Subject: Line reactor for our 5 hp drive cabinets

Hello,

We build cabinets for 5 hp variable frequency drives. Mains surges trip the drives, and their harmonic current disturbs other loads. We need a three-phase open line reactor, without its own enclosure, to wire in series ahead of each drive. We expect to use 10,000 a year.

The supply is 240 V, 60 Hz, and each phase carries 16.7 A continuously. We need 5% impedance, within -10% and +15%, and at least 80% of that inductance must remain at 150% current. The cabinet is closed and dry, has no fan and reaches 50 °C inside. Please keep the heat below 30 W.

The space is 165 mm wide, 115 mm deep and 145 mm high above the floor plate. The fitter lifts the unit in by hand, so 4 kg is the limit. Our plates are already drilled for M6 bolts in two patterns, 52 x 50 mm and 85 x 80 mm (width x depth), and one unit must fit both.

Supply and drive wires are bare-ended copper, 2.5 to 10 mm², and come down from above. The fitter tightens them from the front with a flat screwdriver. Each connection must stand a 100 N pull on the wire and a 100 N push on the screwdriver, and no terminal screw may fall out. From bare live metal we require 5.5 mm through air and 6.3 mm over surfaces. The earth wire has an M4 ring terminal; all larger metal parts must be within 0.1 ohm of it.

Production will go to a transformer winding shop. It winds coils on a spindle and has nobody to thread wire through a closed core by hand. Its moulds can have two slides at most.

Regards,
Cabinet engineering

---

**What the drive and the cabinet ask**

- Phase voltage is 240/√3 = 139 V. 5% of it at 16.7 A is 0.415 ohm, or 1.10 mH at 60 Hz.
- Peak current is 16.7 x √2 = 23.6 A. At 1.5 times that the iron may begin to saturate, but 80% of the inductance must remain.
- The mechanical loads are 100 N up on a wire, 100 N back on a screwdriver, and a magnetic pull that pulses 120 times a second. For a margin, the program lists the wire pull and the screwdriver push at 150 N.

**Design decisions**

1. **One core for three phases.** Balanced fluxes sum to zero, so three legs between two common yokes need no return limbs. Three single-phase cores would need as much steel again as the legs, 122 cm³ or 0.9 kg, and their thinner yokes would give back less than half of that.

2. **An E and an I, so that coils go on ready wound.** A closed core would need hand threading. The E stack has legs of 25 x 26 mm at 50 mm centres, and the I stack closes it. Both are 0.5 mm electrical steel M400-50A. The yokes are 28 mm high and 27 mm thick, so even beside the 4 mm earth hole about 650 mm² remains, as much as in a leg.

3. **A gap of 1.25 mm over each leg.** Without a gap the iron would saturate.
   - With 34 turns, μ0 x 34² x 650 mm² / 1.25 mm gives 0.76 mH. Fringing and flux across the windows should raise this to about 1.10 mH, and to 1.15 mH on the middle leg.
   - Flux density is 1.10 mH x 23.6 A / (34 x 650 mm²) = 1.2 T. I estimate 1.35 T at worst, in the middle leg.
   - Aramid spacers set the gap. The bobbin tubes end 1.45 mm below the upper yoke, so it bears on the spacers alone.

4. **Two layers of 17 turns.** One layer would be 34 x 2.36 = 80 mm high, but the window has 64 mm. Three layers would end at the bottom. Two bring both ends out at the top, just below the terminals. The 2.36 x 2 mm wire carries 16.7/4.72 = 3.5 A/mm².

5. **Bobbin tabs tie the core together.** At 1.35 T each leg pulls with B²A/2μ0 = 470 N. The spacers take that pull, but something must keep the yokes from working loose. A clamping frame with tie rods would add pieces outside the coils. Instead, each bobbin has four flat tabs, 26 mm wide and 1.5 mm thick, that lie on both yokes.
   - M4 screws clamp the outer bobbins' tabs, and epoxy bonds all twelve.
   - A 100 N wire pull acts 31 mm in front of the core's middle. It puts 100 x 45.5/28.5 = 160 N on the front tabs. Two screws at about 1 kN each give some 500 N of friction, and the bond adds to it.
   - Conical spring washers follow the plastic as it settles.

6. **Terminals in front of the upper yoke.** On top of the core, carrier and block would reach 127.5 + 2 + 29 = 158.5 mm, above the 145 mm limit. In front, they bring the depth to 100 mm. The block sits on a 2 mm steel carrier held between nuts on the upper core screws. Field wires enter from above and coil leads from below.

7. **A solid brass insert for each pole.** Two M5 screws press the wires against the back of a 5.3 mm bore.
   - The ball end of the screw has no edge to cut strands.
   - The screw opens the bore by 5.15 mm. Its 8.5 mm head then stops behind the 7 mm screwdriver hole, with 2.75 mm of thread still engaged.
   - There is no spring or pressure plate. Thread friction alone holds the screw.

8. **Two folded feet for both bolt patterns.** Slots 8 mm wide at x = ±26 mm take the narrow pattern. Branched slots 9 mm wide take the wide one, with washers. The feet hold the core 7.5 mm off the plate, so air reaches its underside.

9. **Earth on the rear foot.** Varnish and epoxy insulate the stacks, so contact through the core screws can't be relied on. A steel strap behind the coils is screwed into a bare tapped hole in each stack. Its arm under an upper core screw earths the carrier. An M4 stud in the rear foot takes the ring terminal.

**Making 10,000 a year**

- Stacks: stamped and interlocked. The outermost sheet on each face of the E has no legs, which makes its yoke 1 mm thicker than the legs.
- Bobbin, housing and base: injection moulded in PA6-GF30 V0 with 0.5° draft. Bobbin and housing need two slides each; the base needs none.
- Windings: wound on the bobbins, then wrapped in polyester tape on the same spindle. A narrower band of tape anchors the leads.
- Feet, carrier and strap: stamped; carrier and strap are zinc plated, the feet bare. The front foot is S420MC, the others are DC01. The feet are 2 mm thick with a 1.6 mm inner bend radius.
- Inserts: sawn from C360 bar, drilled, tapped and nickel plated.
- Clamp screws: cold headed in C10C, thread rolled and blackened.
- Spacers and label: die cut.
- Bought: M4 core and earth screws, M3 block screws, nuts, washers and the clinch stud.

**Assembly**

1. Wind, wrap and tape the three coils; strip the leads.
2. Brush epoxy on legs and tabs, and lower the coils over the E stack.
3. Bed the spacers and lower the I stack between the tabs. Press it down with 1.5 kN, about twice the magnetic pull of the three legs together, and check the inductance.
4. Screw the strap to the I stack. Clinch the stud into the rear foot, and screw foot and strap to the E stack.
5. Fit the front foot and the lower core screws (1.4 Nm), then the upper ones (0.9 Nm). Bake the epoxy in the fixture.
6. Fit the carrier, its nuts and the earth nut, then bend the leads upright.
7. Run the clamp screws into the inserts, drop these into the housing and snap on the base.
8. Lower the block over the six leads with its lower clamps open, screw it on and tighten the clamps. Apply the label and test.

**Check against the brief**

| Target | Verdict |
|---|---|
| 165 x 115 x 145 mm | Met: 149 x 100 x 129 mm |
| 4 kg | Met: 3.3 kg |
| 5% impedance, -10/+15% | To be tested; 1.10 to 1.15 mH estimated |
| 80% inductance at 150% current | To be tested; 90% estimated |
| Under 30 W, no fan, 50 °C | To be tested; 24 W and a rise under 70 K estimated |
| Both bolt patterns | Met: the slots take M6 at x = ±26, y = ±25 mm and at x = ±42.5, y = ±40 mm |
| Wires of 2.5 to 10 mm² | Met: the clamp opens 5.15 mm, a stranded 10 mm² wire is about 4.1 mm thick, and the screw can close right down on a thin one |
| Screws stay captive | Met: the head is 1.5 mm wider than its hole |
| 100 N wire pull | To be tested; the grip on the wire decides |
| 100 N screwdriver push | To be tested; on the wide pattern the front foot reaches 300 MPa and yields at 420 MPa, see below |
| 5.5 mm air, 6.3 mm surface | Air to be tested; surface missed: from insert to block screw, through the joint behind the housing, it is about 6.4 mm, but 4.5 + 1.6 = 6.1 mm where the screw touches its hole. The insert seat must be 0.5 mm farther forward, where the clamp still opens 4.65 mm |
| Earth under 0.1 ohm | To be tested |

**Weak spots**

- A push on the upper terminal screws acts 119.5 mm above the plate and tips the core over the bend of the rear foot. On the wide pattern the front washers grip 54 mm ahead of that bend and hold 100 x 119.5/54 = 220 N. Each grips the sole through a strip only 7.5 mm wide between two slots: 110 N x 10 mm / 5 mm³ = 220 MPa, above the lowest yield of DC01, 140 MPa. The bolt also stands 9 mm beside the strip's middle and twists it: 110 N x 9 mm / 8.4 mm³ = 118 MPa of shear, and √(220² + 3 x 118²) = 300 MPa in all. DC01 could bend here, so the front foot is made of S420MC, which yields at 420 MPa or more. That covers a push of 100 x 420/300 = 140 N, not quite the 150 N listed for a margin. That margin stays open until the front foot is made thicker: 2.5 mm sheet would bring 450 MPa down to 450 x (2/2.5)² = 288 MPa. The narrow pattern is much easier on the foot. The wide one needs a push test before release.
- The terminal screws have no spring, so they need retightening at service.
- The earth stud is at the back. Its wire is best fitted before the unit is bolted down.
- A bonded core can't be opened to change a coil; the whole unit is exchanged.
- A finger can reach the insert in an empty wire mouth, so the unit belongs in a closed cabinet and is serviced dead.

design.py (build123d, millimetres) builds the pieces and their assembly, and ends with product, the parts list, where each made piece names the folder of its shop programs. Its other words: bodies: what moves as one, the first standing still; joins: how the copies of a body hold; joints: a tree, each at 0 in the pose drawn; stops: copies that meet at the end of a range; order: each copy with the way it comes from, and how far; show: about six seconds of the product at work; stands: false if it is held, hung or bolted down; mounted: what a wall, door or bench holds; part_of: the larger machine; in_place: wound, tied or threaded where it sits; yearly: how many are made in a year; spec: the ratings, loads, sizes and flows of such a product; tools: tool points with their payload; harnesses: wires and cables with their ends, holds and runs, cut to length.

FILE: design.py
"""Three-phase open line reactor: 16.7 A, 240 V, 60 Hz, 1.1 mH a phase."""
from math import isclose, radians, tan

from build123d import *


DRAFT = 0.5
SLOPE = tan(radians(DRAFT))
UP = (Align.CENTER, Align.CENTER, Align.MIN)
DOWN = (Align.CENTER, Align.CENTER, Align.MAX)

# Rating
VOLTS, AMPS, HZ, IMPEDANCE = 240, 16.7, 60, 0.05
LAYERS, LAYER_TURNS, WIRE_W, WIRE_T = 2, 17, 2.36, 2  # enamelled rectangular wire

# Core
LEG, LEG_PITCH, STACK = 25, 50, 26
YOKE, WINDOW = 28, 64
LAMINATION = 0.5
YOKE_D = STACK + 2 * LAMINATION  # one more sheet on each face brings the yokes out to the tabs
GAP, SPACER_L = 1.25, 26.5  # the gap sets the inductance
LEG_H = WINDOW - GAP
CORE_W = 2 * LEG_PITCH + LEG
CORE_Z = 7.5  # air under the lower yoke
BOLT_X, BOLT_HOLE, CLOSE_HOLE = 58, 4.5, 4.3  # medium and close clearance for M4
LABEL_L, LABEL_W, LABEL_T, LABEL_R = 88, 21, 0.2, 0.5

# Bobbin
BORE_PLAY = 0.2  # round the leg, at the middle of the bore
TAB_W, TAB_T, TAB_REACH, TAB_R = 26, 1.5, 57, 3
TAB_LEAD_IN = 0.6
TUBE_W, TUBE_D, TUBE_H, TUBE_R = 28.6, YOKE_D + 2 * TAB_T, WINDOW, 2.5
COLLAR_DROP = GAP + 0.2  # the tube ends under the spacer, so that the upper yoke bears on the spacers alone
FLANGE_W, FLANGE_D, FLANGE_T, FLANGE_R = 49, 53, 1.8, 5
POCKET_W, POCKET_H, POCKET_WALL, POCKET_MOUTH = 12, 5.5, 2, 3.5
WIRE_SLOT, WIRE_SLOT_DEPTH = 3.8, 11.3  # takes the sleeved start of the winding

# Coil
COIL_W, COIL_D, COIL_H, COIL_R = 37.5, 41, 45.5, 9
BAND_T, BAND_H = 0.6, 12  # more laps of tape hold the ends of the wire down
TAPE, SEAM_W, SEAM_DEPTH = 0.4, 0.7, 0.07
SKIRT_W, SKIRT_H = 1, 0.8
PARTING_W, PARTING_H = 14, 7
LEAD_X, LEAD_DROP, LEAD_D = 2, 2, 2.5
START_BENDS, FINISH_BENDS = (2.5, 2.5, 4), (5, -2.5, 0.5)  # reach past the flange, heights of both bends over the coil
LEAD_LENGTHS = (27, 41, 27, 27, 42, 32)

# Foot and carrier
SHEET, BEND_R = 2, 1.6
FOOT_L, FOOT_H, FOOT_REACH, TONGUE_R = 126, 27, 34.5, 1
SLOT_XS, SLOT_W, SLOT_END = (13, 26), 8, 5.5  # for M6 or 1/4 inch bolts
ENTRY_X, BRANCH_W, BRANCH_TIP, BRANCH_PITCH = 52.5, 9, 37.5, 15  # the same bolts at wider centres
DIMPLE_AT, DIMPLE_D, DIMPLE_H = (26, 18), 2.5, 0.8
CARRIER_L, CARRIER_H = 125, 24
COLLAR_H = 1.2  # lengthens the thread of a block screw

# Terminal block
POLES, POLE_PITCH = 6, 16.4
BLOCK_L, BLOCK_H, BLOCK_D = 97, 31.4, 29
BASE_T, BASE_RIM, RIB_T, RIB_L = 2, 5.5, 1.5, 20
PAD_H, PAD_R, FRONT_WALL = 2, 2.5, 2
SLIT_W, SLIT_L = 2.4, 27
FIXING_X, FIXING_HOLE, FIXING_SINK_D, FIXING_SINK = 2 * POLE_PITCH, 4, 7.5, 5.5
DRIVER_HOLE, CLAMP_PITCH = 7, 12
MOUTH_W, MOUTH_D, MOUTH_VEE = 10.5, 12, 3.8
INSERT_W, INSERT_D, INSERT_L = 9, 12, 25
SIDE_PLAY, END_PLAY, SEAT_PLAY = 0.3, 0.6, 0.2
INSERT_SEAT, WIRE_BORE, BORE_AT, FUNNEL_D = 6.5, 5.3, 4.5, 8  # for 2.5 to 10 mm2
HEAD_ROOM_L, HEAD_ROOM_R = 11.8, 4  # keeps a clamp screw captive
RIM_T = (BLOCK_H - INSERT_L - END_PLAY) / 2
LEDGE_SPAN, LEDGE_Z = 25, 12  # in two of the slits, for the hooks of the base
HOOK_W, HOOK_D, HOOK_SPAN, HOOK_PLAY, HOOK_WINDOW, BARB, BARB_L = 1.5, 2, 26.4, 0.1, 1.8, 0.9, 2.5

# Fasteners
BOLT_D, BOLT_LEAD, HEX, BOLT_HEAD_H, BOLT_FLANGE_D, FLANGE_EDGE = 4, 0.7, 7, 3.5, 8.5, 0.8
FOOT_SCREW_L, YOKE_SCREW_L, NUT_H, NUT_FLANGE_D, FOOT_NUT_H = 40, 50, 4.6, 10, 3.2
DRIVER_SLOT, DRIVER_DEPTH = 1.2, 1.4
BLOCK_SCREW_D, BLOCK_SCREW_L, PAN_D, PAN_H = 3, 30, 5.6, 2.4
CLAMP_D, CLAMP_LEAD, CLAMP_L, CLAMP_HEAD_D, CLAMP_HEAD_H, CLAMP_HEAD_R = 5, 0.8, 11, 8.5, 2.5, 0.4
BALL_D, CLAMP_SLOT_DEPTH = 4.5, 1.2  # the ball end closes on the floor of the bore and has no edge to cut strands
WASHER_D, WASHER_BORE, WASHER_T, LOCK_D, LOCK_BORE, LOCK_T = 7, 3.2, 0.5, 6.2, 3.1, 0.8  # under the block screws
SPRING_D, SPRING_T, SPRING_H = 9, 1, 1.24  # DIN 6796 M4, 1.3 high when free; it follows the tabs as they settle
SPREADER_D, SPREADER_T = 12, 1  # ISO 7093 M4

# Earth
STUD_Z, STUD_L = 18, 12  # over the slotless middle of the sole
STRAP_X, STRAP_W, STRAP_ARM, STRAP_HOLE, STRAP_R = 30, 10, 16, 5, 1.5
STRAP_T, STRAP_SPAN, STRAP_Y = TAB_T, 55, FLANGE_D / 2 + 1  # it bridges the flanges
BOSS_D = 9.5
EARTH_SCREW_L, EARTH_TAP_L, FLUSH_HEAD_D, FLUSH_RIM = 10, 11, 7.5, 0.4  # ISO 7046 M4

# Places
LEG_XS = (-LEG_PITCH, 0, LEG_PITCH)
BOLT_XS, FIXING_XS = (-BOLT_X, BOLT_X), (-FIXING_X, FIXING_X)
POLE_XS = [(k - (POLES - 1) / 2) * POLE_PITCH for k in range(POLES)]
GAP_Z = CORE_Z + YOKE + LEG_H
LOW_Z, TOP_Z = CORE_Z + YOKE / 2, GAP_Z + GAP + YOKE / 2
COIL_Z = CORE_Z + YOKE + TUBE_H / 2
TAB_Y = TUBE_D / 2
FOOT_Y = TAB_Y + SHEET
CARRIER_Y = -TAB_Y - NUT_H
BLOCK_Y = CARRIER_Y - SHEET
INSERT_Y = BLOCK_Y - INSERT_SEAT
FLOOR_Y = INSERT_Y - BORE_AT + WIRE_BORE / 2  # a wire is clamped against the back of its bore
LEAD_Y = FLOOR_Y - LEAD_D / 2
FIELD_SCREW_Y, LEAD_SCREW_Y = FLOOR_Y - CLAMP_L, FLOOR_Y - WIRE_T - CLAMP_L
OPEN_SCREW_Y = BLOCK_Y - BLOCK_D + FRONT_WALL + CLAMP_HEAD_H
CLAMPS = [(x, y, TOP_Z + side * CLAMP_PITCH / 2) for y, side in ((FIELD_SCREW_Y, 1), (LEAD_SCREW_Y, -1)) for x in POLE_XS]
YOKE_SEATS = ((-BOLT_X, TAB_Y + SPREADER_T), (BOLT_X, TAB_Y + STRAP_T))
WASHER_Y = BLOCK_Y - BLOCK_D + FIXING_SINK


def make_i_stack(tapped=True):
    with BuildPart() as stack:
        with BuildSketch(Plane.XZ):
            Rectangle(CORE_W, YOKE)
            with GridLocations(2 * BOLT_X, 0, 2, 1):
                Circle(CLOSE_HOLE / 2, mode=Mode.SUBTRACT)
            with Locations((STRAP_X, 0)):
                Circle((BOLT_D - BOLT_LEAD) / 2, mode=Mode.SUBTRACT)
        extrude(amount=YOKE_D / 2, both=True)
        if tapped:
            with Locations(Location((STRAP_X, YOKE_D / 2, 0), (-90, 0, 0))):
                Hole(BOLT_D / 2, EARTH_TAP_L)  # M4, kept free of varnish: an earth screw bears on the bare edges of the sheets
    return stack.part


def make_e_stack(tapped=True):
    yoke = make_i_stack(tapped)
    with BuildPart() as stack:
        add(yoke)
        with BuildSketch(Plane.XZ):
            with Locations([(x, (YOKE + LEG_H) / 2) for x in LEG_XS]):
                Rectangle(LEG, LEG_H)
        extrude(amount=STACK / 2, both=True)
    return stack.part


def make_gap_spacer():
    with BuildPart() as spacer:
        Box(SPACER_L, STACK, GAP, align=UP)
    return spacer.part


def make_label():
    with BuildPart() as label:
        with BuildSketch():
            RectangleRounded(LABEL_L, LABEL_W, LABEL_R)
        extrude(amount=LABEL_T)
    return label.part


def tube_outline():
    """The bobbin's tube, its sides drafted from the parting line at y = 0."""
    x, y = TUBE_W / 2 - SLOPE * TAB_Y, TAB_Y
    with BuildSketch() as outline:
        Polygon((TUBE_W / 2, 0), (x, y), (-x, y), (-TUBE_W / 2, 0), (-x, -y), (x, -y), align=None)
        fillet(outline.vertices().filter_by(lambda v: abs(v.Y) > 1), TUBE_R)
    return outline.sketch


def half_bore():
    """The room for leg and yoke from the bobbin's middle: drafted round the leg, parallel where the tabs lie on the yoke."""
    side = [(STACK / 2 + BORE_PLAY, 0), (YOKE_D / 2, TUBE_H / 2 - COLLAR_DROP),
            (YOKE_D / 2, TAB_REACH - TAB_R), (YOKE_D / 2 + TAB_LEAD_IN, TAB_REACH)]
    with BuildPart() as bore:
        with BuildSketch(Plane.YZ):
            Polygon(*side, *[(-y, z) for y, z in reversed(side)], align=None)
        extrude(amount=LEG / 2 + BORE_PLAY, both=True)
        draft(bore.faces().filter_by(Plane.YZ), Plane.XY, -DRAFT)
    return bore.part


def make_bobbin():
    outline, bore = tube_outline(), half_bore()
    flange_z = (COIL_H + FLANGE_T) / 2
    pocket_z = COIL_H / 2 + FLANGE_T + POCKET_H
    with BuildPart() as bobbin:
        # Flange
        with BuildSketch(Plane.XZ):
            with Locations((0, flange_z)):
                Rectangle(FLANGE_W, FLANGE_T)
        extrude(amount=FLANGE_D / 2)
        # Lug pocket: two lipped walls
        with BuildSketch(Plane.XZ.offset(TAB_Y)):
            out, inner, lip, under = POCKET_W / 2, POCKET_W / 2 - POCKET_WALL, POCKET_MOUTH / 2, pocket_z - POCKET_WALL
            Polygon((inner, flange_z), (out, flange_z), (out, pocket_z), (lip, pocket_z), (lip, under), (inner, under), align=None)
            mirror(about=Plane.YZ)
        extrude(amount=FLANGE_D / 2 - TAB_Y)
        draft(bobbin.faces().filter_by(Plane.XZ, reverse=True), Plane.XZ, DRAFT)
        fillet(bobbin.edges().group_by(Axis.Y)[0].group_by(lambda e: round(abs(e.center().X)))[-1], FLANGE_R)
        # Wire slot
        with BuildSketch(Plane.XY.offset(flange_z)):
            with Locations((0, (WIRE_SLOT_DEPTH - FLANGE_D) / 2)):
                Trapezoid(WIRE_SLOT, WIRE_SLOT_DEPTH, 90 - DRAFT)
        extrude(amount=FLANGE_T, both=True, mode=Mode.SUBTRACT)
        # Tab: clamped flat on a yoke, it holds the gap shut; there is a hole for either outer leg
        with BuildSketch(Plane.XZ.offset(TAB_Y)) as tab:
            Rectangle(TAB_W, TAB_REACH, align=(Align.CENTER, Align.MIN))
            fillet(tab.vertices().group_by(Axis.Y)[-1], TAB_R)
            Rectangle(TAB_W, TUBE_H, mode=Mode.SUBTRACT)
            with Locations((0, (TOP_Z - LOW_Z) / 2)), GridLocations(2 * (BOLT_X - LEG_PITCH), 0, 2, 1):
                Circle(CLOSE_HOLE / 2, mode=Mode.SUBTRACT)
        extrude(amount=-TAB_T)
        mirror(about=Plane.XZ)  # the back is like the front
        # Tube
        extrude(outline, amount=TUBE_H / 2)
        add(bore, mode=Mode.SUBTRACT)
        mirror(about=Plane.XY)
        with Locations((0, 0, TUBE_H / 2)):
            Box(FLANGE_W, YOKE_D, COLLAR_DROP, align=DOWN, mode=Mode.SUBTRACT)
    return bobbin.part


def coil_outline(over=0):
    with BuildSketch() as outline:
        RectangleRounded(COIL_W + 2 * over, COIL_D + 2 * over, COIL_R + over)
    return outline.sketch


def tape_parting():
    """The laps of tape part in a vee under the wire slot, where the finish of the winding comes out."""
    with BuildPart() as parting:
        with BuildSketch(Plane.XZ):
            with Locations((LEAD_X, COIL_H / 2)):
                Polygon((-PARTING_W / 2, 0), (0, -PARTING_H), (PARTING_W / 2, 0), align=None)
        extrude(amount=COIL_D)
    return parting.part


def make_winding():
    outline, eye = coil_outline(), tube_outline()
    with BuildPart() as winding:
        extrude(outline, amount=COIL_H / 2, both=True)
        extrude(eye, amount=COIL_H / 2, both=True, mode=Mode.SUBTRACT)
    return winding.part


def make_wrap():
    outline, parting = coil_outline(), tape_parting()
    inner, out, top, pitch = COIL_W / 2, COIL_W / 2 + TAPE, COIL_H / 2, COIL_H / LAYER_TURNS
    # The tape sinks into the seams between the turns
    seam = ((out, -SEAM_W / 2), (out - SEAM_DEPTH, 0), (out, SEAM_W / 2))
    seams = [(x, k * pitch - top + z) for k in range(1, int((COIL_H - BAND_H) / pitch) + 1) for x, z in seam]
    skirt = ((out + SKIRT_W, -top), (out + SKIRT_W, SKIRT_H - top), (out, SKIRT_H - top))
    with BuildPart() as wrap:
        with BuildSketch(Plane.XZ):
            Polygon((inner, top), (inner, -top), *skirt, *seams, (out, top), align=None)
        sweep(path=outline.wire())
        add(parting, mode=Mode.SUBTRACT)
    return wrap.part


def make_lead_tape():
    outside, inside, parting = coil_outline(TAPE + BAND_T), coil_outline(TAPE), tape_parting()
    with BuildPart() as tape:
        with BuildSketch(Plane.XY.offset(COIL_H / 2)):
            add(outside)
            add(inside, mode=Mode.SUBTRACT)
        extrude(amount=-BAND_H)
        add(parting, mode=Mode.SUBTRACT)
    return tape.part


def foot_slots():
    """The open mounting slots of both sides of the sole, run on past its edge."""
    past = FOOT_REACH + BRANCH_W
    with BuildSketch() as slots:
        for x, width in ((SLOT_XS[0], SLOT_W), (SLOT_XS[1], SLOT_W), (ENTRY_X, BRANCH_W)):
            with Locations((x, -(SLOT_END + past) / 2)):
                SlotOverall(past - SLOT_END, width, rotation=90)
        with Locations([((BRANCH_TIP + ENTRY_X + BRANCH_W / 2) / 2, -SLOT_END - BRANCH_W / 2 - k * BRANCH_PITCH) for k in (0, 1)]):
            SlotOverall(ENTRY_X + BRANCH_W / 2 - BRANCH_TIP, BRANCH_W)
        fillet(slots.vertices().filter_by(lambda v: isclose(v.X, ENTRY_X - BRANCH_W / 2) and v.Y > -FOOT_REACH), TONGUE_R)
        mirror(about=Plane.YZ)
    return slots.sketch


def plain_foot():
    slots = foot_slots()
    with BuildPart() as foot:
        with BuildSketch(Plane.YZ) as section:
            Polygon((0, 0), (0, FOOT_H), (-SHEET, FOOT_H), (-SHEET, SHEET), (-FOOT_REACH, SHEET), (-FOOT_REACH, 0), align=None)
            fillet(section.vertices().sort_by_distance((0, 0))[0], BEND_R + SHEET)
            fillet(section.vertices().sort_by_distance((-SHEET, SHEET))[0], BEND_R)
        extrude(amount=FOOT_L / 2, both=True)
        extrude(slots, amount=SHEET, dir=(0, 0, 1), mode=Mode.SUBTRACT)
        with BuildSketch(Plane.XZ):
            with Locations([(x, LOW_Z) for x in BOLT_XS]):
                Circle(BOLT_HOLE / 2)
        extrude(amount=SHEET, mode=Mode.SUBTRACT)
    return foot.part


def make_front_foot():
    plain = plain_foot()
    with BuildPart() as foot:
        add(plain)
        # Dimple
        for y, mode in ((0, Mode.ADD), (-SHEET, Mode.SUBTRACT)):
            with Locations(Location((DIMPLE_AT[0], y, DIMPLE_AT[1]), (-90, 0, 0))):
                Cone(DIMPLE_D / 2 + DIMPLE_H, DIMPLE_D / 2, DIMPLE_H, align=UP, mode=mode)
    return foot.part


def make_rear_foot():
    plain = plain_foot()
    with BuildPart() as foot:
        add(plain)
        with Locations(Plane.XZ.offset(SHEET)):
            with Locations((0, STUD_Z)):
                Hole(BOLT_D / 2, SHEET)  # for the earth stud
            with Locations((-STRAP_X, LOW_Z)):
                CounterSinkHole(STRAP_HOLE / 2, FLUSH_HEAD_D / 2, SHEET, 90)  # a flush head leaves the slots under it free
    return foot.part


def make_earth_strap():
    """Earths both stacks and, through a yoke screw, the carrier; its lower end lies between rear foot and yoke."""
    low, top, knee = LOW_Z - COIL_Z, TOP_Z - COIL_Z, STRAP_SPAN / 2
    start, bridge, end = (y + STRAP_T / 2 for y in (YOKE_D / 2, STRAP_Y, TAB_Y))
    with BuildPart() as strap:
        with BuildSketch(Plane.YZ.offset(STRAP_X)):
            with BuildLine():
                FilletPolyline((start, low - STRAP_ARM / 2), (start, -knee), (bridge, -knee), (bridge, knee), (end, knee), (end, top),
                               radius=STRAP_R + STRAP_T / 2)
            trace(line_width=STRAP_T)
        extrude(amount=STRAP_W / 2, both=True)
        # Arm: spreads the load of the yoke screw on its tab
        with Locations((STRAP_X - STRAP_ARM / 2, end, top)):
            Box(CORE_W / 2 - STRAP_X + STRAP_ARM / 2, STRAP_T, STRAP_ARM, align=(Align.MIN, Align.CENTER, Align.CENTER))
        # Boss: reaches down to the upper yoke between two tabs
        for y, mode in ((TAB_Y, Mode.ADD), (TAB_Y + STRAP_T, Mode.SUBTRACT)):
            with Locations(Location((STRAP_X, y, top), (90, 0, 0))):
                Cone(BOSS_D / 2 + TAB_T, BOSS_D / 2, TAB_T, align=UP, mode=mode)
        with BuildSketch(Plane.XZ):
            with Locations((STRAP_X, low), (STRAP_X, top), (BOLT_X, top)):
                Circle(STRAP_HOLE / 2)
        extrude(amount=-STRAP_Y, mode=Mode.SUBTRACT)
    return strap.part


def make_carrier():
    with BuildPart() as carrier:
        with BuildSketch():
            Rectangle(CARRIER_L, CARRIER_H)
            with GridLocations(2 * BOLT_X, 0, 2, 1):
                Circle(BOLT_HOLE / 2, mode=Mode.SUBTRACT)
        extrude(amount=SHEET)
        with GridLocations(2 * FIXING_X, 0, 2, 1):
            Cylinder((BLOCK_SCREW_D + SHEET) / 2, COLLAR_H, align=DOWN)
            Hole(BLOCK_SCREW_D / 2)  # tapped M3
    return carrier.part


def wire_mouths():
    """One row of wire entries, each with a vee toward the base."""
    half, vee = MOUTH_W / 2, MOUTH_W / 2 - MOUTH_VEE
    with BuildPart() as mouths:
        with BuildSketch(Plane.XZ.offset(INSERT_L / 2)):
            with Locations([(x, BASE_RIM) for x in POLE_XS]):
                Polygon((-vee, 0), (vee, 0), (half, MOUTH_VEE), (half, MOUTH_D), (-half, MOUTH_D), (-half, MOUTH_VEE), align=None)
        extrude(amount=BLOCK_H - INSERT_L)
    return mouths.part


def pole_cell():
    """The room for an insert and the heads of its two screws, open to the base."""
    width, length, depth = INSERT_W + SIDE_PLAY, INSERT_L + END_PLAY, INSERT_SEAT + INSERT_D + SEAT_PLAY
    ledge = Plane.XY.offset(depth)
    with BuildPart() as cell:
        with BuildSketch(ledge):
            Rectangle(width, length)
        extrude(amount=-depth)
        with BuildSketch(ledge):
            with GridLocations(0, length - HEAD_ROOM_L, 1, 2):
                RectangleRounded(width, HEAD_ROOM_L, HEAD_ROOM_R)
        extrude(amount=BLOCK_D - FRONT_WALL - depth)
        draft(cell.faces().filter_by(Plane.XY, reverse=True), ledge, DRAFT)
    return cell.part


def make_terminal_housing():
    cell, mouths, shoulder = pole_cell(), wire_mouths(), BLOCK_D - PAD_H
    with BuildPart() as housing:
        with BuildSketch(Plane.XY.offset(BASE_T)):
            Rectangle(BLOCK_L, BLOCK_H)
        extrude(amount=shoulder - BASE_T)
        # A raised face on each pole
        with BuildSketch(Plane.XY.offset(shoulder)):
            with GridLocations(POLE_PITCH, 0, POLES, 1):
                RectangleRounded(POLE_PITCH - SLIT_W, BLOCK_H, PAD_R)
        extrude(amount=PAD_H)
        draft(housing.faces().filter_by(Plane.XY, reverse=True), Plane.XY.offset(shoulder), DRAFT)
        # Slits and fixing holes between the poles; each end runs through one of them
        with BuildSketch(Plane.YX.offset(-shoulder)):
            with GridLocations(0, POLE_PITCH, 1, POLES + 1):
                Rectangle(SLIT_L, SLIT_W)
        extrude(amount=shoulder, taper=DRAFT, mode=Mode.SUBTRACT)
        with Locations((0, 0, BLOCK_D)), GridLocations(POLE_PITCH, 0, POLES + 1, 1):
            Cone(FIXING_HOLE / 2 - SLOPE * BLOCK_D, FIXING_HOLE / 2, BLOCK_D, align=DOWN, mode=Mode.SUBTRACT)
            Cone(FIXING_SINK_D / 2 - SLOPE * FIXING_SINK, FIXING_SINK_D / 2, FIXING_SINK, align=DOWN, mode=Mode.SUBTRACT)
        # Ledges for the hooks of the base
        with BuildSketch(Plane.XY.offset(BASE_RIM)):
            with GridLocations(2 * FIXING_X, LEDGE_SPAN + FRONT_WALL, 2, 2):
                Rectangle(2 * SLIT_W, FRONT_WALL)
        extrude(amount=LEDGE_Z - BASE_RIM, taper=DRAFT)
        with GridLocations(POLE_PITCH, 0, POLES, 1):
            add(cell, mode=Mode.SUBTRACT)
        # Screwdriver holes
        with Locations((0, 0, BLOCK_D)), GridLocations(POLE_PITCH, CLAMP_PITCH, POLES, 2):
            Cylinder(DRIVER_HOLE / 2, FRONT_WALL, align=DOWN, mode=Mode.SUBTRACT)
        with PolarLocations(0, 2):
            add(mouths, mode=Mode.SUBTRACT)
        # Rebates for the rims of the base
        with GridLocations(0, BLOCK_H, 1, 2):
            Box(2 * BLOCK_L, 2 * (RIM_T + SEAT_PLAY), BASE_RIM, align=UP, mode=Mode.SUBTRACT)
    return housing.part


def hook_windows():
    """The openings under the barbs of the base."""
    with BuildPart() as windows:
        with BuildSketch(), GridLocations(2 * FIXING_X, HOOK_SPAN - 2 * BARB + HOOK_WINDOW, 2, 2):
            Rectangle(HOOK_WINDOW, HOOK_WINDOW)
        extrude(amount=LEDGE_Z + HOOK_PLAY, taper=DRAFT)
    return windows.part


def make_terminal_base():
    windows = hook_windows()
    with BuildPart() as base:
        Box(BLOCK_L, BLOCK_H, BASE_T, align=UP)
        with BuildSketch(Plane.XY.offset(BASE_T)):
            with GridLocations(0, BLOCK_H - RIM_T, 1, 2):
                Rectangle(BLOCK_L, RIM_T)
        extrude(amount=BASE_RIM - BASE_T - SEAT_PLAY, taper=DRAFT)
        # Ribs shut the inserts in and take the screwdriver's push
        with BuildSketch(Plane.XY.offset(BASE_T)):
            with GridLocations(POLE_PITCH, 0, POLES, 1):
                Rectangle(RIB_T, RIB_L)
        extrude(amount=INSERT_SEAT - BASE_T, taper=DRAFT)
        with GridLocations(POLE_PITCH, 0, POLES - 1, 1):
            Hole(FIXING_HOLE / 2)
        # Four hooks snap into the slits of the housing
        with BuildSketch(Plane.XY.offset(BASE_T)), GridLocations(2 * FIXING_X, HOOK_SPAN - HOOK_D, 2, 2):
            Rectangle(HOOK_W, HOOK_D)
        extrude(amount=LEDGE_Z + HOOK_PLAY + BARB_L - BASE_T, taper=DRAFT)
        for tip in base.faces().group_by(Axis.Z)[-1]:
            outer = tip.edges().sort_by(lambda e: abs(e.center().Y))[-1]
            chamfer(outer, BARB, 2 * BARB, reference=tip)
        add(windows, mode=Mode.SUBTRACT)
    return base.part


def make_terminal_insert():
    with BuildPart() as insert:
        Box(INSERT_W, INSERT_L, INSERT_D, align=UP)
        with Locations([Location((0, -side * INSERT_L / 2, BORE_AT), (side * 90, 0, 0)) for side in (-1, 1)]):
            CounterSinkHole(WIRE_BORE / 2, FUNNEL_D / 2, INSERT_L / 2, 90)  # leads the wire in
        with Locations((0, 0, BORE_AT)), GridLocations(0, CLAMP_PITCH, 1, 2):
            Cylinder(CLAMP_D / 2, INSERT_D, align=UP, mode=Mode.SUBTRACT)  # tapped M5
    return insert.part


def make_clamp_screw():
    with BuildPart() as screw:
        Cylinder(BALL_D / 2, CLAMP_L - BALL_D / 2, align=DOWN)
        with Locations((0, 0, BALL_D / 2 - CLAMP_L)):
            Sphere(BALL_D / 2)
            Cylinder(CLAMP_D / 2, CLAMP_L - BALL_D / 2 - CLAMP_LEAD, align=UP)  # M5
        Cylinder(CLAMP_HEAD_D / 2, CLAMP_HEAD_H, align=UP)
        fillet(screw.edges().sort_by(Axis.Z)[-1], CLAMP_HEAD_R)
        with Locations((0, 0, CLAMP_HEAD_H)):
            Box(CLAMP_HEAD_D, DRIVER_SLOT, CLAMP_SLOT_DEPTH, align=DOWN, mode=Mode.SUBTRACT)
    return screw.part


def make_block_screw():
    with BuildPart() as screw:
        Cylinder(PAN_D / 2, PAN_H, align=UP)
        fillet(screw.edges().sort_by(Axis.Z)[-1], PAN_H / 2)
        Cylinder(BLOCK_SCREW_D / 2, BLOCK_SCREW_L, align=DOWN)
        with Locations((0, 0, PAN_H)), PolarLocations(0, 2, angular_range=180):
            Box(BLOCK_SCREW_D, DRIVER_SLOT / 2, DRIVER_DEPTH, align=DOWN, mode=Mode.SUBTRACT)
    return screw.part


def make_core_screw(length):
    with BuildPart() as screw:
        Cylinder(BOLT_FLANGE_D / 2, FLANGE_EDGE, align=UP)
        with BuildSketch():
            RegularPolygon(HEX / 2, 6, major_radius=False)
        extrude(amount=BOLT_HEAD_H)
        Cylinder(BOLT_D / 2, length, align=DOWN)
        chamfer(screw.edges().sort_by(Axis.Z)[0], BOLT_LEAD / 2)
        with Locations((0, 0, BOLT_HEAD_H)):
            Box(BOLT_FLANGE_D, DRIVER_SLOT, DRIVER_DEPTH, align=DOWN, mode=Mode.SUBTRACT)
    return screw.part


def make_flush_earth_screw():
    with BuildPart() as screw:
        Cylinder(FLUSH_HEAD_D / 2, FLUSH_RIM, align=DOWN)
        with Locations((0, 0, -FLUSH_RIM)):
            Cone(BOLT_D / 2, FLUSH_HEAD_D / 2, (FLUSH_HEAD_D - BOLT_D) / 2, align=DOWN)
        Cylinder(BOLT_D / 2, EARTH_SCREW_L, align=DOWN)
        with PolarLocations(0, 2, angular_range=180):
            Box(BOLT_D, DRIVER_SLOT / 2, DRIVER_DEPTH, align=DOWN, mode=Mode.SUBTRACT)
    return screw.part


def make_nut():
    with BuildPart() as nut:
        with BuildSketch():
            RegularPolygon(HEX / 2, 6, major_radius=False)
        extrude(amount=NUT_H)
        Cylinder(NUT_FLANGE_D / 2, FLANGE_EDGE, align=UP)
        with Locations((0, 0, FLANGE_EDGE)):
            Cone(NUT_FLANGE_D / 2, HEX / 2, FLANGE_EDGE, align=UP)
        Hole(BOLT_D / 2)
    return nut.part


def make_foot_nut():
    with BuildPart() as nut:
        with BuildSketch():
            RegularPolygon(HEX / 2, 6, major_radius=False)
        extrude(amount=FOOT_NUT_H)
        Hole(BOLT_D / 2)
    return nut.part


def make_ring(outside, bore, height):
    with BuildPart() as ring:
        Cylinder(outside / 2, height, align=UP)
        Hole(bore / 2)
    return ring.part


def make_earth_stud():
    with BuildPart() as stud:
        Cylinder(BOLT_D / 2, STUD_L, align=UP)
        chamfer(stud.edges().sort_by(Axis.Z)[-1], BOLT_LEAD / 2)
    return stud.part


def make_spring_washer():
    inner, out = CLOSE_HOLE / 2, SPRING_D / 2
    with BuildPart() as washer:
        with BuildSketch(Plane.XZ):
            Polygon((out, 0), (out, SPRING_T), (inner, SPRING_H), (inner, SPRING_H - SPRING_T), align=None)
        revolve(axis=Axis.Z)
    return washer.part


if __name__ == "__main__":
    FRONT, BACK = (90, 0, 0), (-90, 0, 0)
    spacer, spring_washer, foot_nut = make_gap_spacer(), make_spring_washer(), make_foot_nut()
    washer, lock_washer = make_ring(WASHER_D, WASHER_BORE, WASHER_T), make_ring(LOCK_D, LOCK_BORE, LOCK_T)
    bobbin, winding, wrap, lead_tape = make_bobbin(), make_winding(), make_wrap(), make_lead_tape()
    insert, clamp_screw, block_screw, nut = make_terminal_insert(), make_clamp_screw(), make_block_screw(), make_nut()
    foot_screw, yoke_screw = make_core_screw(FOOT_SCREW_L), make_core_screw(YOKE_SCREW_L)
    assembly = Compound(children=[
        Location((0, 0, LOW_Z)) * make_e_stack(),  # E stack-1
        Location((0, 0, TOP_Z)) * make_i_stack(),  # I stack-1
        *[Location((x, 0, GAP_Z)) * spacer for x in LEG_XS],  # Gap spacer
        *[Location((x, 0, COIL_Z)) * bobbin for x in LEG_XS],  # Bobbin
        *[Location((x, 0, COIL_Z)) * winding for x in LEG_XS],  # Winding
        *[Location((x, 0, COIL_Z)) * wrap for x in LEG_XS],  # Wrap
        *[Location((x, 0, COIL_Z)) * lead_tape for x in LEG_XS],  # Lead tape
        Location((0, -TAB_Y, 0)) * make_front_foot(),  # Front foot-1
        Location((0, TAB_Y, 0), (0, 0, 180)) * make_rear_foot(),  # Rear foot-1
        *[Location((x, -FOOT_Y, LOW_Z), (90, 0, -30)) * foot_screw for x in BOLT_XS],  # Foot screw
        *[Location((x, y + SPRING_H, TOP_Z), BACK) * yoke_screw for x, y in YOKE_SEATS],  # Yoke screw
        *[Location((x, y, TOP_Z), BACK) * spring_washer for x, y in YOKE_SEATS],  # Spring washer
        *[Location((x, FOOT_Y, LOW_Z), BACK) * spring_washer for x in BOLT_XS],  # Spring washer
        Location((-BOLT_X, TAB_Y, TOP_Z), BACK) * make_ring(SPREADER_D, CLOSE_HOLE, SPREADER_T),  # Large washer-1
        *[Location((x, -TAB_Y, TOP_Z), FRONT) * nut for x in BOLT_XS],  # Yoke nut
        *[Location((x, FOOT_Y + SPRING_H, LOW_Z), BACK) * foot_nut for x in BOLT_XS],  # Foot nut
        *[Location((x, BLOCK_Y, TOP_Z), FRONT) * nut for x in BOLT_XS],  # Nut
        Location((0, FOOT_Y, STUD_Z), BACK) * nut,  # Nut-3
        Location((0, TAB_Y, STUD_Z), BACK) * make_earth_stud(),  # Earth stud-1
        Location((0, 0, COIL_Z)) * make_earth_strap(),  # Earth strap-1
        Location((STRAP_X, YOKE_D / 2 + STRAP_T, TOP_Z), BACK) * make_core_screw(EARTH_SCREW_L),  # Earth screw-1
        Location((STRAP_X, FOOT_Y + FLUSH_RIM, LOW_Z), BACK) * make_flush_earth_screw(),  # Flush earth screw-1
        Location((0, CARRIER_Y, TOP_Z), FRONT) * make_carrier(),  # Carrier-1
        Location((0, BLOCK_Y, TOP_Z), FRONT) * make_terminal_base(),  # Terminal base-1
        Location((0, BLOCK_Y, TOP_Z), FRONT) * make_terminal_housing(),  # Terminal housing-1
        *[Location((x, INSERT_Y, TOP_Z), FRONT) * insert for x in POLE_XS],  # Terminal insert
        *[Location(at, FRONT) * clamp_screw for at in CLAMPS],  # Clamp screw
        *[Location((x, WASHER_Y, TOP_Z), FRONT) * washer for x in FIXING_XS],  # Washer
        *[Location((x, WASHER_Y - WASHER_T, TOP_Z), FRONT) * lock_washer for x in FIXING_XS],  # Lock washer
        *[Location((x, WASHER_Y - WASHER_T - LOCK_T, TOP_Z), FRONT) * block_screw for x in FIXING_XS],  # Block screw
        Location((0, 0, TOP_Z + YOKE / 2)) * make_label(),  # Label-1
    ])


def copies(name, *numbers):
    return [f"{name}-{n}" for n in numbers]


def made(folder, material, finish):
    return {"folder": folder, "material": material, "finish": finish}


def fastener(name, grams, d, pitch, length, male=True):
    thread = {"male": male, "d": d, "pitch": pitch, "from": [0, 0, 0], "to": [0, 0, -length if male else length]}
    return {"bought": name, "material": "steel", "finish": "zinc steel", "grams": grams, "threads": [thread]}


def coil_leads(n, phase):
    """The winding's own ends, sleeved and bent upright on a jig. The start leaves the inner layer through the flange's slot.

    Each bared end is centred under its clamp screw, and reaches 3 past the screw's axis.
    """
    top = COIL_Z + COIL_H / 2
    leads = (("start", [LEG_XS[n - 1], -TAB_Y - WIRE_T, top], [0, -3, 1], START_BENDS, "black"),
             ("finish", [LEG_XS[n - 1] + LEAD_X, -COIL_D / 2, top - LEAD_DROP], [0, -1, 0], FINISH_BENDS, "yellow"))
    ends, runs, wires = {}, [], []
    for k, (end, at, out, (clear, aside, upright), colour) in enumerate(leads):
        pole, net = 2 * (n - 1) + k, f"{phase}{k + 1}"
        ends[end] = {"on": f"Winding-{n}", "by": "lead", "at": at, "out": out}
        ends[net] = {"on": f"Terminal insert-{pole + 1}", "by": "screw", "out": [0, 0, -1],
                     "at": [POLE_XS[pole], LEAD_Y, TOP_Z - CLAMP_PITCH / 2]}
        bends = [at[0], -FLANGE_D / 2 - clear, top + aside], [POLE_XS[pole], INSERT_Y - BORE_AT, top + upright]
        runs.append([end, LEAD_LENGTHS[pole], *bends, net])
        wires.append([net, f"{end}.1", f"{net}.1", f"4.7 mm2 enamelled {colour}", AMPS])
    return {"name": f"Phase {phase} leads", "after": "@terminal block", "ends": ends, "runs": runs, "wires": wires}


def opened(y):
    """The turn, in degrees, that brings a clamp screw back from y to the front wall."""
    return round(360 * (OPEN_SCREW_Y - y) / CLAMP_LEAD)


COILS, TERMINALS = (1, 2, 3), range(1, POLES + 1)
FROM_FRONT, FROM_BACK, FROM_ABOVE = [0, -1, 0], [0, 1, 0], [0, 0, 1]

product = {
    "name": "Three-phase open line reactor",
    "yearly": 10000,
    "pieces": {
        "E stack": made("e_stack", "electrical steel M400-50A", "#4c4a4e paint"),
        "I stack": made("i_stack", "electrical steel M400-50A", "#564c4c paint"),
        "Gap spacer": made("gap_spacer", "aramid paper", "#e4dcc4 plastic"),
        "Bobbin": made("bobbin", "PA6-GF30 V0", "black plastic"),
        "Winding": made("winding", "copper winding", "copper"),
        "Wrap": made("wrap", "insulation winding", "#e8b004 plastic"),
        "Lead tape": made("lead_tape", "insulation winding", "#e8b004 plastic"),
        "Front foot": made("front_foot", "steel S420MC", "steel"),
        "Rear foot": made("rear_foot", "steel DC01", "steel"),
        "Carrier": made("carrier", "steel DC01", "zinc steel"),
        "Earth strap": made("earth_strap", "steel DC01", "zinc steel"),
        "Terminal base": made("terminal_base", "PA6-GF30 V0", "black plastic"),
        "Terminal housing": made("terminal_housing", "PA6-GF30 V0", "black plastic"),
        "Terminal insert": made("terminal_insert", "brass C360", "nickel"),
        "Label": made("label", "polyester film", "white plastic"),
        "Clamp screw": made("clamp_screw", "cold-heading steel C10C", "blackened steel"),
        "Block screw": {"bought": f"ISO7045 M3x{BLOCK_SCREW_L}", "finish": "zinc steel"},
        "Foot screw": fastener(f"slotted hex washer head screw M4 x {FOOT_SCREW_L}, zinc plated", 4.5, BOLT_D, BOLT_LEAD, FOOT_SCREW_L),
        "Yoke screw": fastener(f"slotted hex washer head screw M4 x {YOKE_SCREW_L}, zinc plated", 5.3, BOLT_D, BOLT_LEAD, YOKE_SCREW_L),
        "Earth screw": fastener(f"slotted hex washer head screw M4 x {EARTH_SCREW_L}, serrated, zinc plated", 2, BOLT_D, BOLT_LEAD, EARTH_SCREW_L),
        "Flush earth screw": fastener(f"countersunk screw ISO 7046 M4 x {EARTH_SCREW_L}, zinc plated", 1.1, BOLT_D, BOLT_LEAD, EARTH_SCREW_L),
        "Foot nut": {"bought": "ISO4032 M4", "finish": "zinc steel"},
        "Yoke nut": fastener("flange nut M4, smooth, class 8, zinc plated", 1.5, BOLT_D, BOLT_LEAD, NUT_H, male=False),
        "Nut": fastener("serrated flange nut M4, class 8, zinc plated", 1.5, BOLT_D, BOLT_LEAD, NUT_H, male=False),
        "Washer": {"bought": "ISO7089 M3", "finish": "zinc steel"},
        "Lock washer": {"bought": "spring lock washer M3, DIN 127 B, 3.1 x 6.2 x 0.8", "material": "zinc steel", "finish": "zinc steel", "grams": 0.11},
        "Spring washer": {"bought": "conical spring washer M4, DIN 6796, 4.3 x 9 x 1, zinc plated", "material": "spring steel", "finish": "zinc steel", "grams": 0.38},
        "Large washer": {"bought": "large or penny washer ISO7093 M4, 12 x 1, zinc steel", "material": "mild steel", "finish": "zinc steel", "grams": 0.77},
        "Earth stud": {"bought": f"STUD M4x{STUD_L}", "finish": "zinc steel"},
    },
    "bodies": {"reactor": ["E stack-1"], **{f"clamp screw {n}": [f"Clamp screw-{n}"] for n in range(1, 2 * POLES + 1)}},
    # Tape and label are self-adhesive, and each winding is varnished on its bobbin.
    # Legs, spacers and tabs are brushed with a class F epoxy as the core is built.
    "joins": [*[[f"Winding-{n}", f"Bobbin-{n}", "glue"] for n in COILS],
              *[[f"Wrap-{n}", f"Winding-{n}", "glue"] for n in COILS],
              *[[f"Lead tape-{n}", f"Wrap-{n}", "glue"] for n in COILS],
              *[[f"{name}-{n}", stack, "glue"] for name in ("Bobbin", "Gap spacer") for n in COILS for stack in ("E stack-1", "I stack-1")],
              ["Label-1", "I stack-1", "glue"],
              ["Terminal base-1", "Terminal housing-1", "snap"],
              ["Earth stud-1", "Rear foot-1", "press"]],  # self-clinching
    "joints": [{"name": f"clamp {n}", "type": "screw", "on": "reactor", "moves": f"clamp screw {n}", "pitch": CLAMP_LEAD,
                "at": [x, y, z], "axis": [0, 1, 0], "range": [opened(y), 0]} for n, (x, y, z) in enumerate(CLAMPS, 1)],
    "stops": [*[{"joint": f"clamp {n}", "at": 0, "between": [f"Clamp screw-{n}", f"Terminal insert-{n}"]} for n in TERMINALS],
              *[{"joint": f"clamp {n}", "at": opened(y), "between": [f"Clamp screw-{n}", "Terminal housing-1"]}
                for n, (x, y, z) in enumerate(CLAMPS, 1)]],
    "harnesses": [coil_leads(n, phase) for n, phase in zip(COILS, "ABC")],
    "order": [
        *[{"group": f"coil {n}", "steps": [
            {"put": [f"Bobbin-{n}"]},
            *[{"put": [f"{layer}-{n}"], "in_place": "wound"} for layer in ("Winding", "Wrap", "Lead tape")]]} for n in COILS],
        {"put": ["E stack-1"]},
        *[{"put": [f"@coil {n}"], "from": FROM_ABOVE, "travel": 100} for n in COILS],
        {"put": copies("Gap spacer", *COILS), "from": FROM_ABOVE, "travel": 40},
        # A fixture presses the yoke on its spacers with 1.5 kN until the foot and yoke nuts are tight and the epoxy is baked
        {"put": ["I stack-1"], "from": FROM_ABOVE, "travel": 40},
        {"put": ["Earth strap-1"], "from": FROM_BACK, "travel": 30},
        {"put": ["Earth screw-1"], "from": FROM_BACK, "travel": 30},
        {"group": "rear foot", "steps": [
            {"put": ["Rear foot-1"]},
            {"put": ["Earth stud-1"], "from": FROM_FRONT, "travel": 20}]},
        {"put": ["@rear foot"], "from": FROM_BACK, "travel": 30},
        {"put": ["Flush earth screw-1"], "from": FROM_BACK, "travel": 30},
        {"put": ["Front foot-1"], "from": FROM_FRONT, "travel": 30},
        {"put": copies("Foot screw", 1, 2), "from": FROM_FRONT, "travel": 60},
        {"put": copies("Spring washer", 3, 4), "from": FROM_BACK, "travel": 30},
        {"put": copies("Foot nut", 1, 2), "from": FROM_BACK, "travel": 30},  # 1.4 Nm
        *[step for n, washers in ((1, ["Spring washer-1", "Large washer-1"]), (2, ["Spring washer-2"])) for step in (
            {"group": f"yoke screw {n}", "steps": [
                {"put": [f"Yoke screw-{n}"]},
                *[{"put": [washer], "from": FROM_FRONT, "travel": 60} for washer in washers]]},
            {"put": [f"@yoke screw {n}"], "from": FROM_BACK, "travel": 60})],
        {"put": copies("Yoke nut", 1, 2), "from": FROM_FRONT, "travel": 30},  # 0.9 Nm: 15 MPa on the tabs
        {"put": ["Carrier-1"], "from": FROM_FRONT, "travel": 30},
        {"put": copies("Nut", 1, 2), "from": FROM_FRONT, "travel": 30},
        {"put": ["Nut-3"], "from": FROM_BACK, "travel": 30},  # takes the installer's earth wire
        {"group": "terminal block", "steps": [
            {"put": ["Terminal housing-1"]},
            *[step for n in TERMINALS for step in (
                {"group": f"pole {n}", "steps": [
                    {"put": [f"Terminal insert-{n}"]},
                    {"put": copies("Clamp screw", n, n + POLES), "from": FROM_FRONT, "travel": 15}]},
                {"put": [f"@pole {n}"], "from": FROM_BACK, "travel": 30})],
            {"put": ["Terminal base-1"], "from": FROM_BACK, "travel": 15}]},
        # With its lower clamps open the block is lowered over the six upright leads; they are clamped once it is screwed on
        {"put": ["@terminal block"], "from": FROM_ABOVE, "travel": 40},
        *[{"put": copies(name, 1, 2), "from": FROM_FRONT, "travel": 40} for name in ("Washer", "Lock washer", "Block screw")],
        {"put": ["Label-1"], "from": FROM_ABOVE, "travel": 10},
    ],
    "show": [{"move": {f"clamp {n}": to for n in TERMINALS}, "seconds": 3} for to in (opened(FIELD_SCREW_Y), 0)],
    "stands": False,  # in use it is bolted to a panel
    "mounted": ["Front foot-1", "Rear foot-1"],
    "part_of": "variable frequency drive cabinet",
    "spec": {"volts": VOLTS, "amps": AMPS, "hz": HZ, "ka": 5, "bil_kv": 6, "watts_lost": 24, "cooling": "AN", "ip": 0,
             "size": [149, 100, 129], "grams": 3300,
             # A screwdriver's push, a pull on a field wire, and a hand on the upper yoke
             "loads": [{"on": "Terminal insert-3", "newtons": 150, "way": [0, 1, 0], "at": [POLE_XS[2], INSERT_Y - INSERT_D, TOP_Z]},
                       {"on": "Terminal insert-1", "newtons": 150, "way": [0, 0, 1], "at": [POLE_XS[0], LEAD_Y, TOP_Z]},
                       {"on": "I stack-1", "newtons": 150, "way": [0, -1, 0], "at": [0, YOKE_D / 2, TOP_Z + YOKE / 2]}],
             "mates": [["Earth stud-1", "M4"], ["Front foot-1", "slots for M6"], ["Rear foot-1", "slots for M6"]],
             "swap": {"pull": [0, 0, 1], "grip": "I stack-1", "release": "mounting bolts", "live": False, "tools": True}},
}
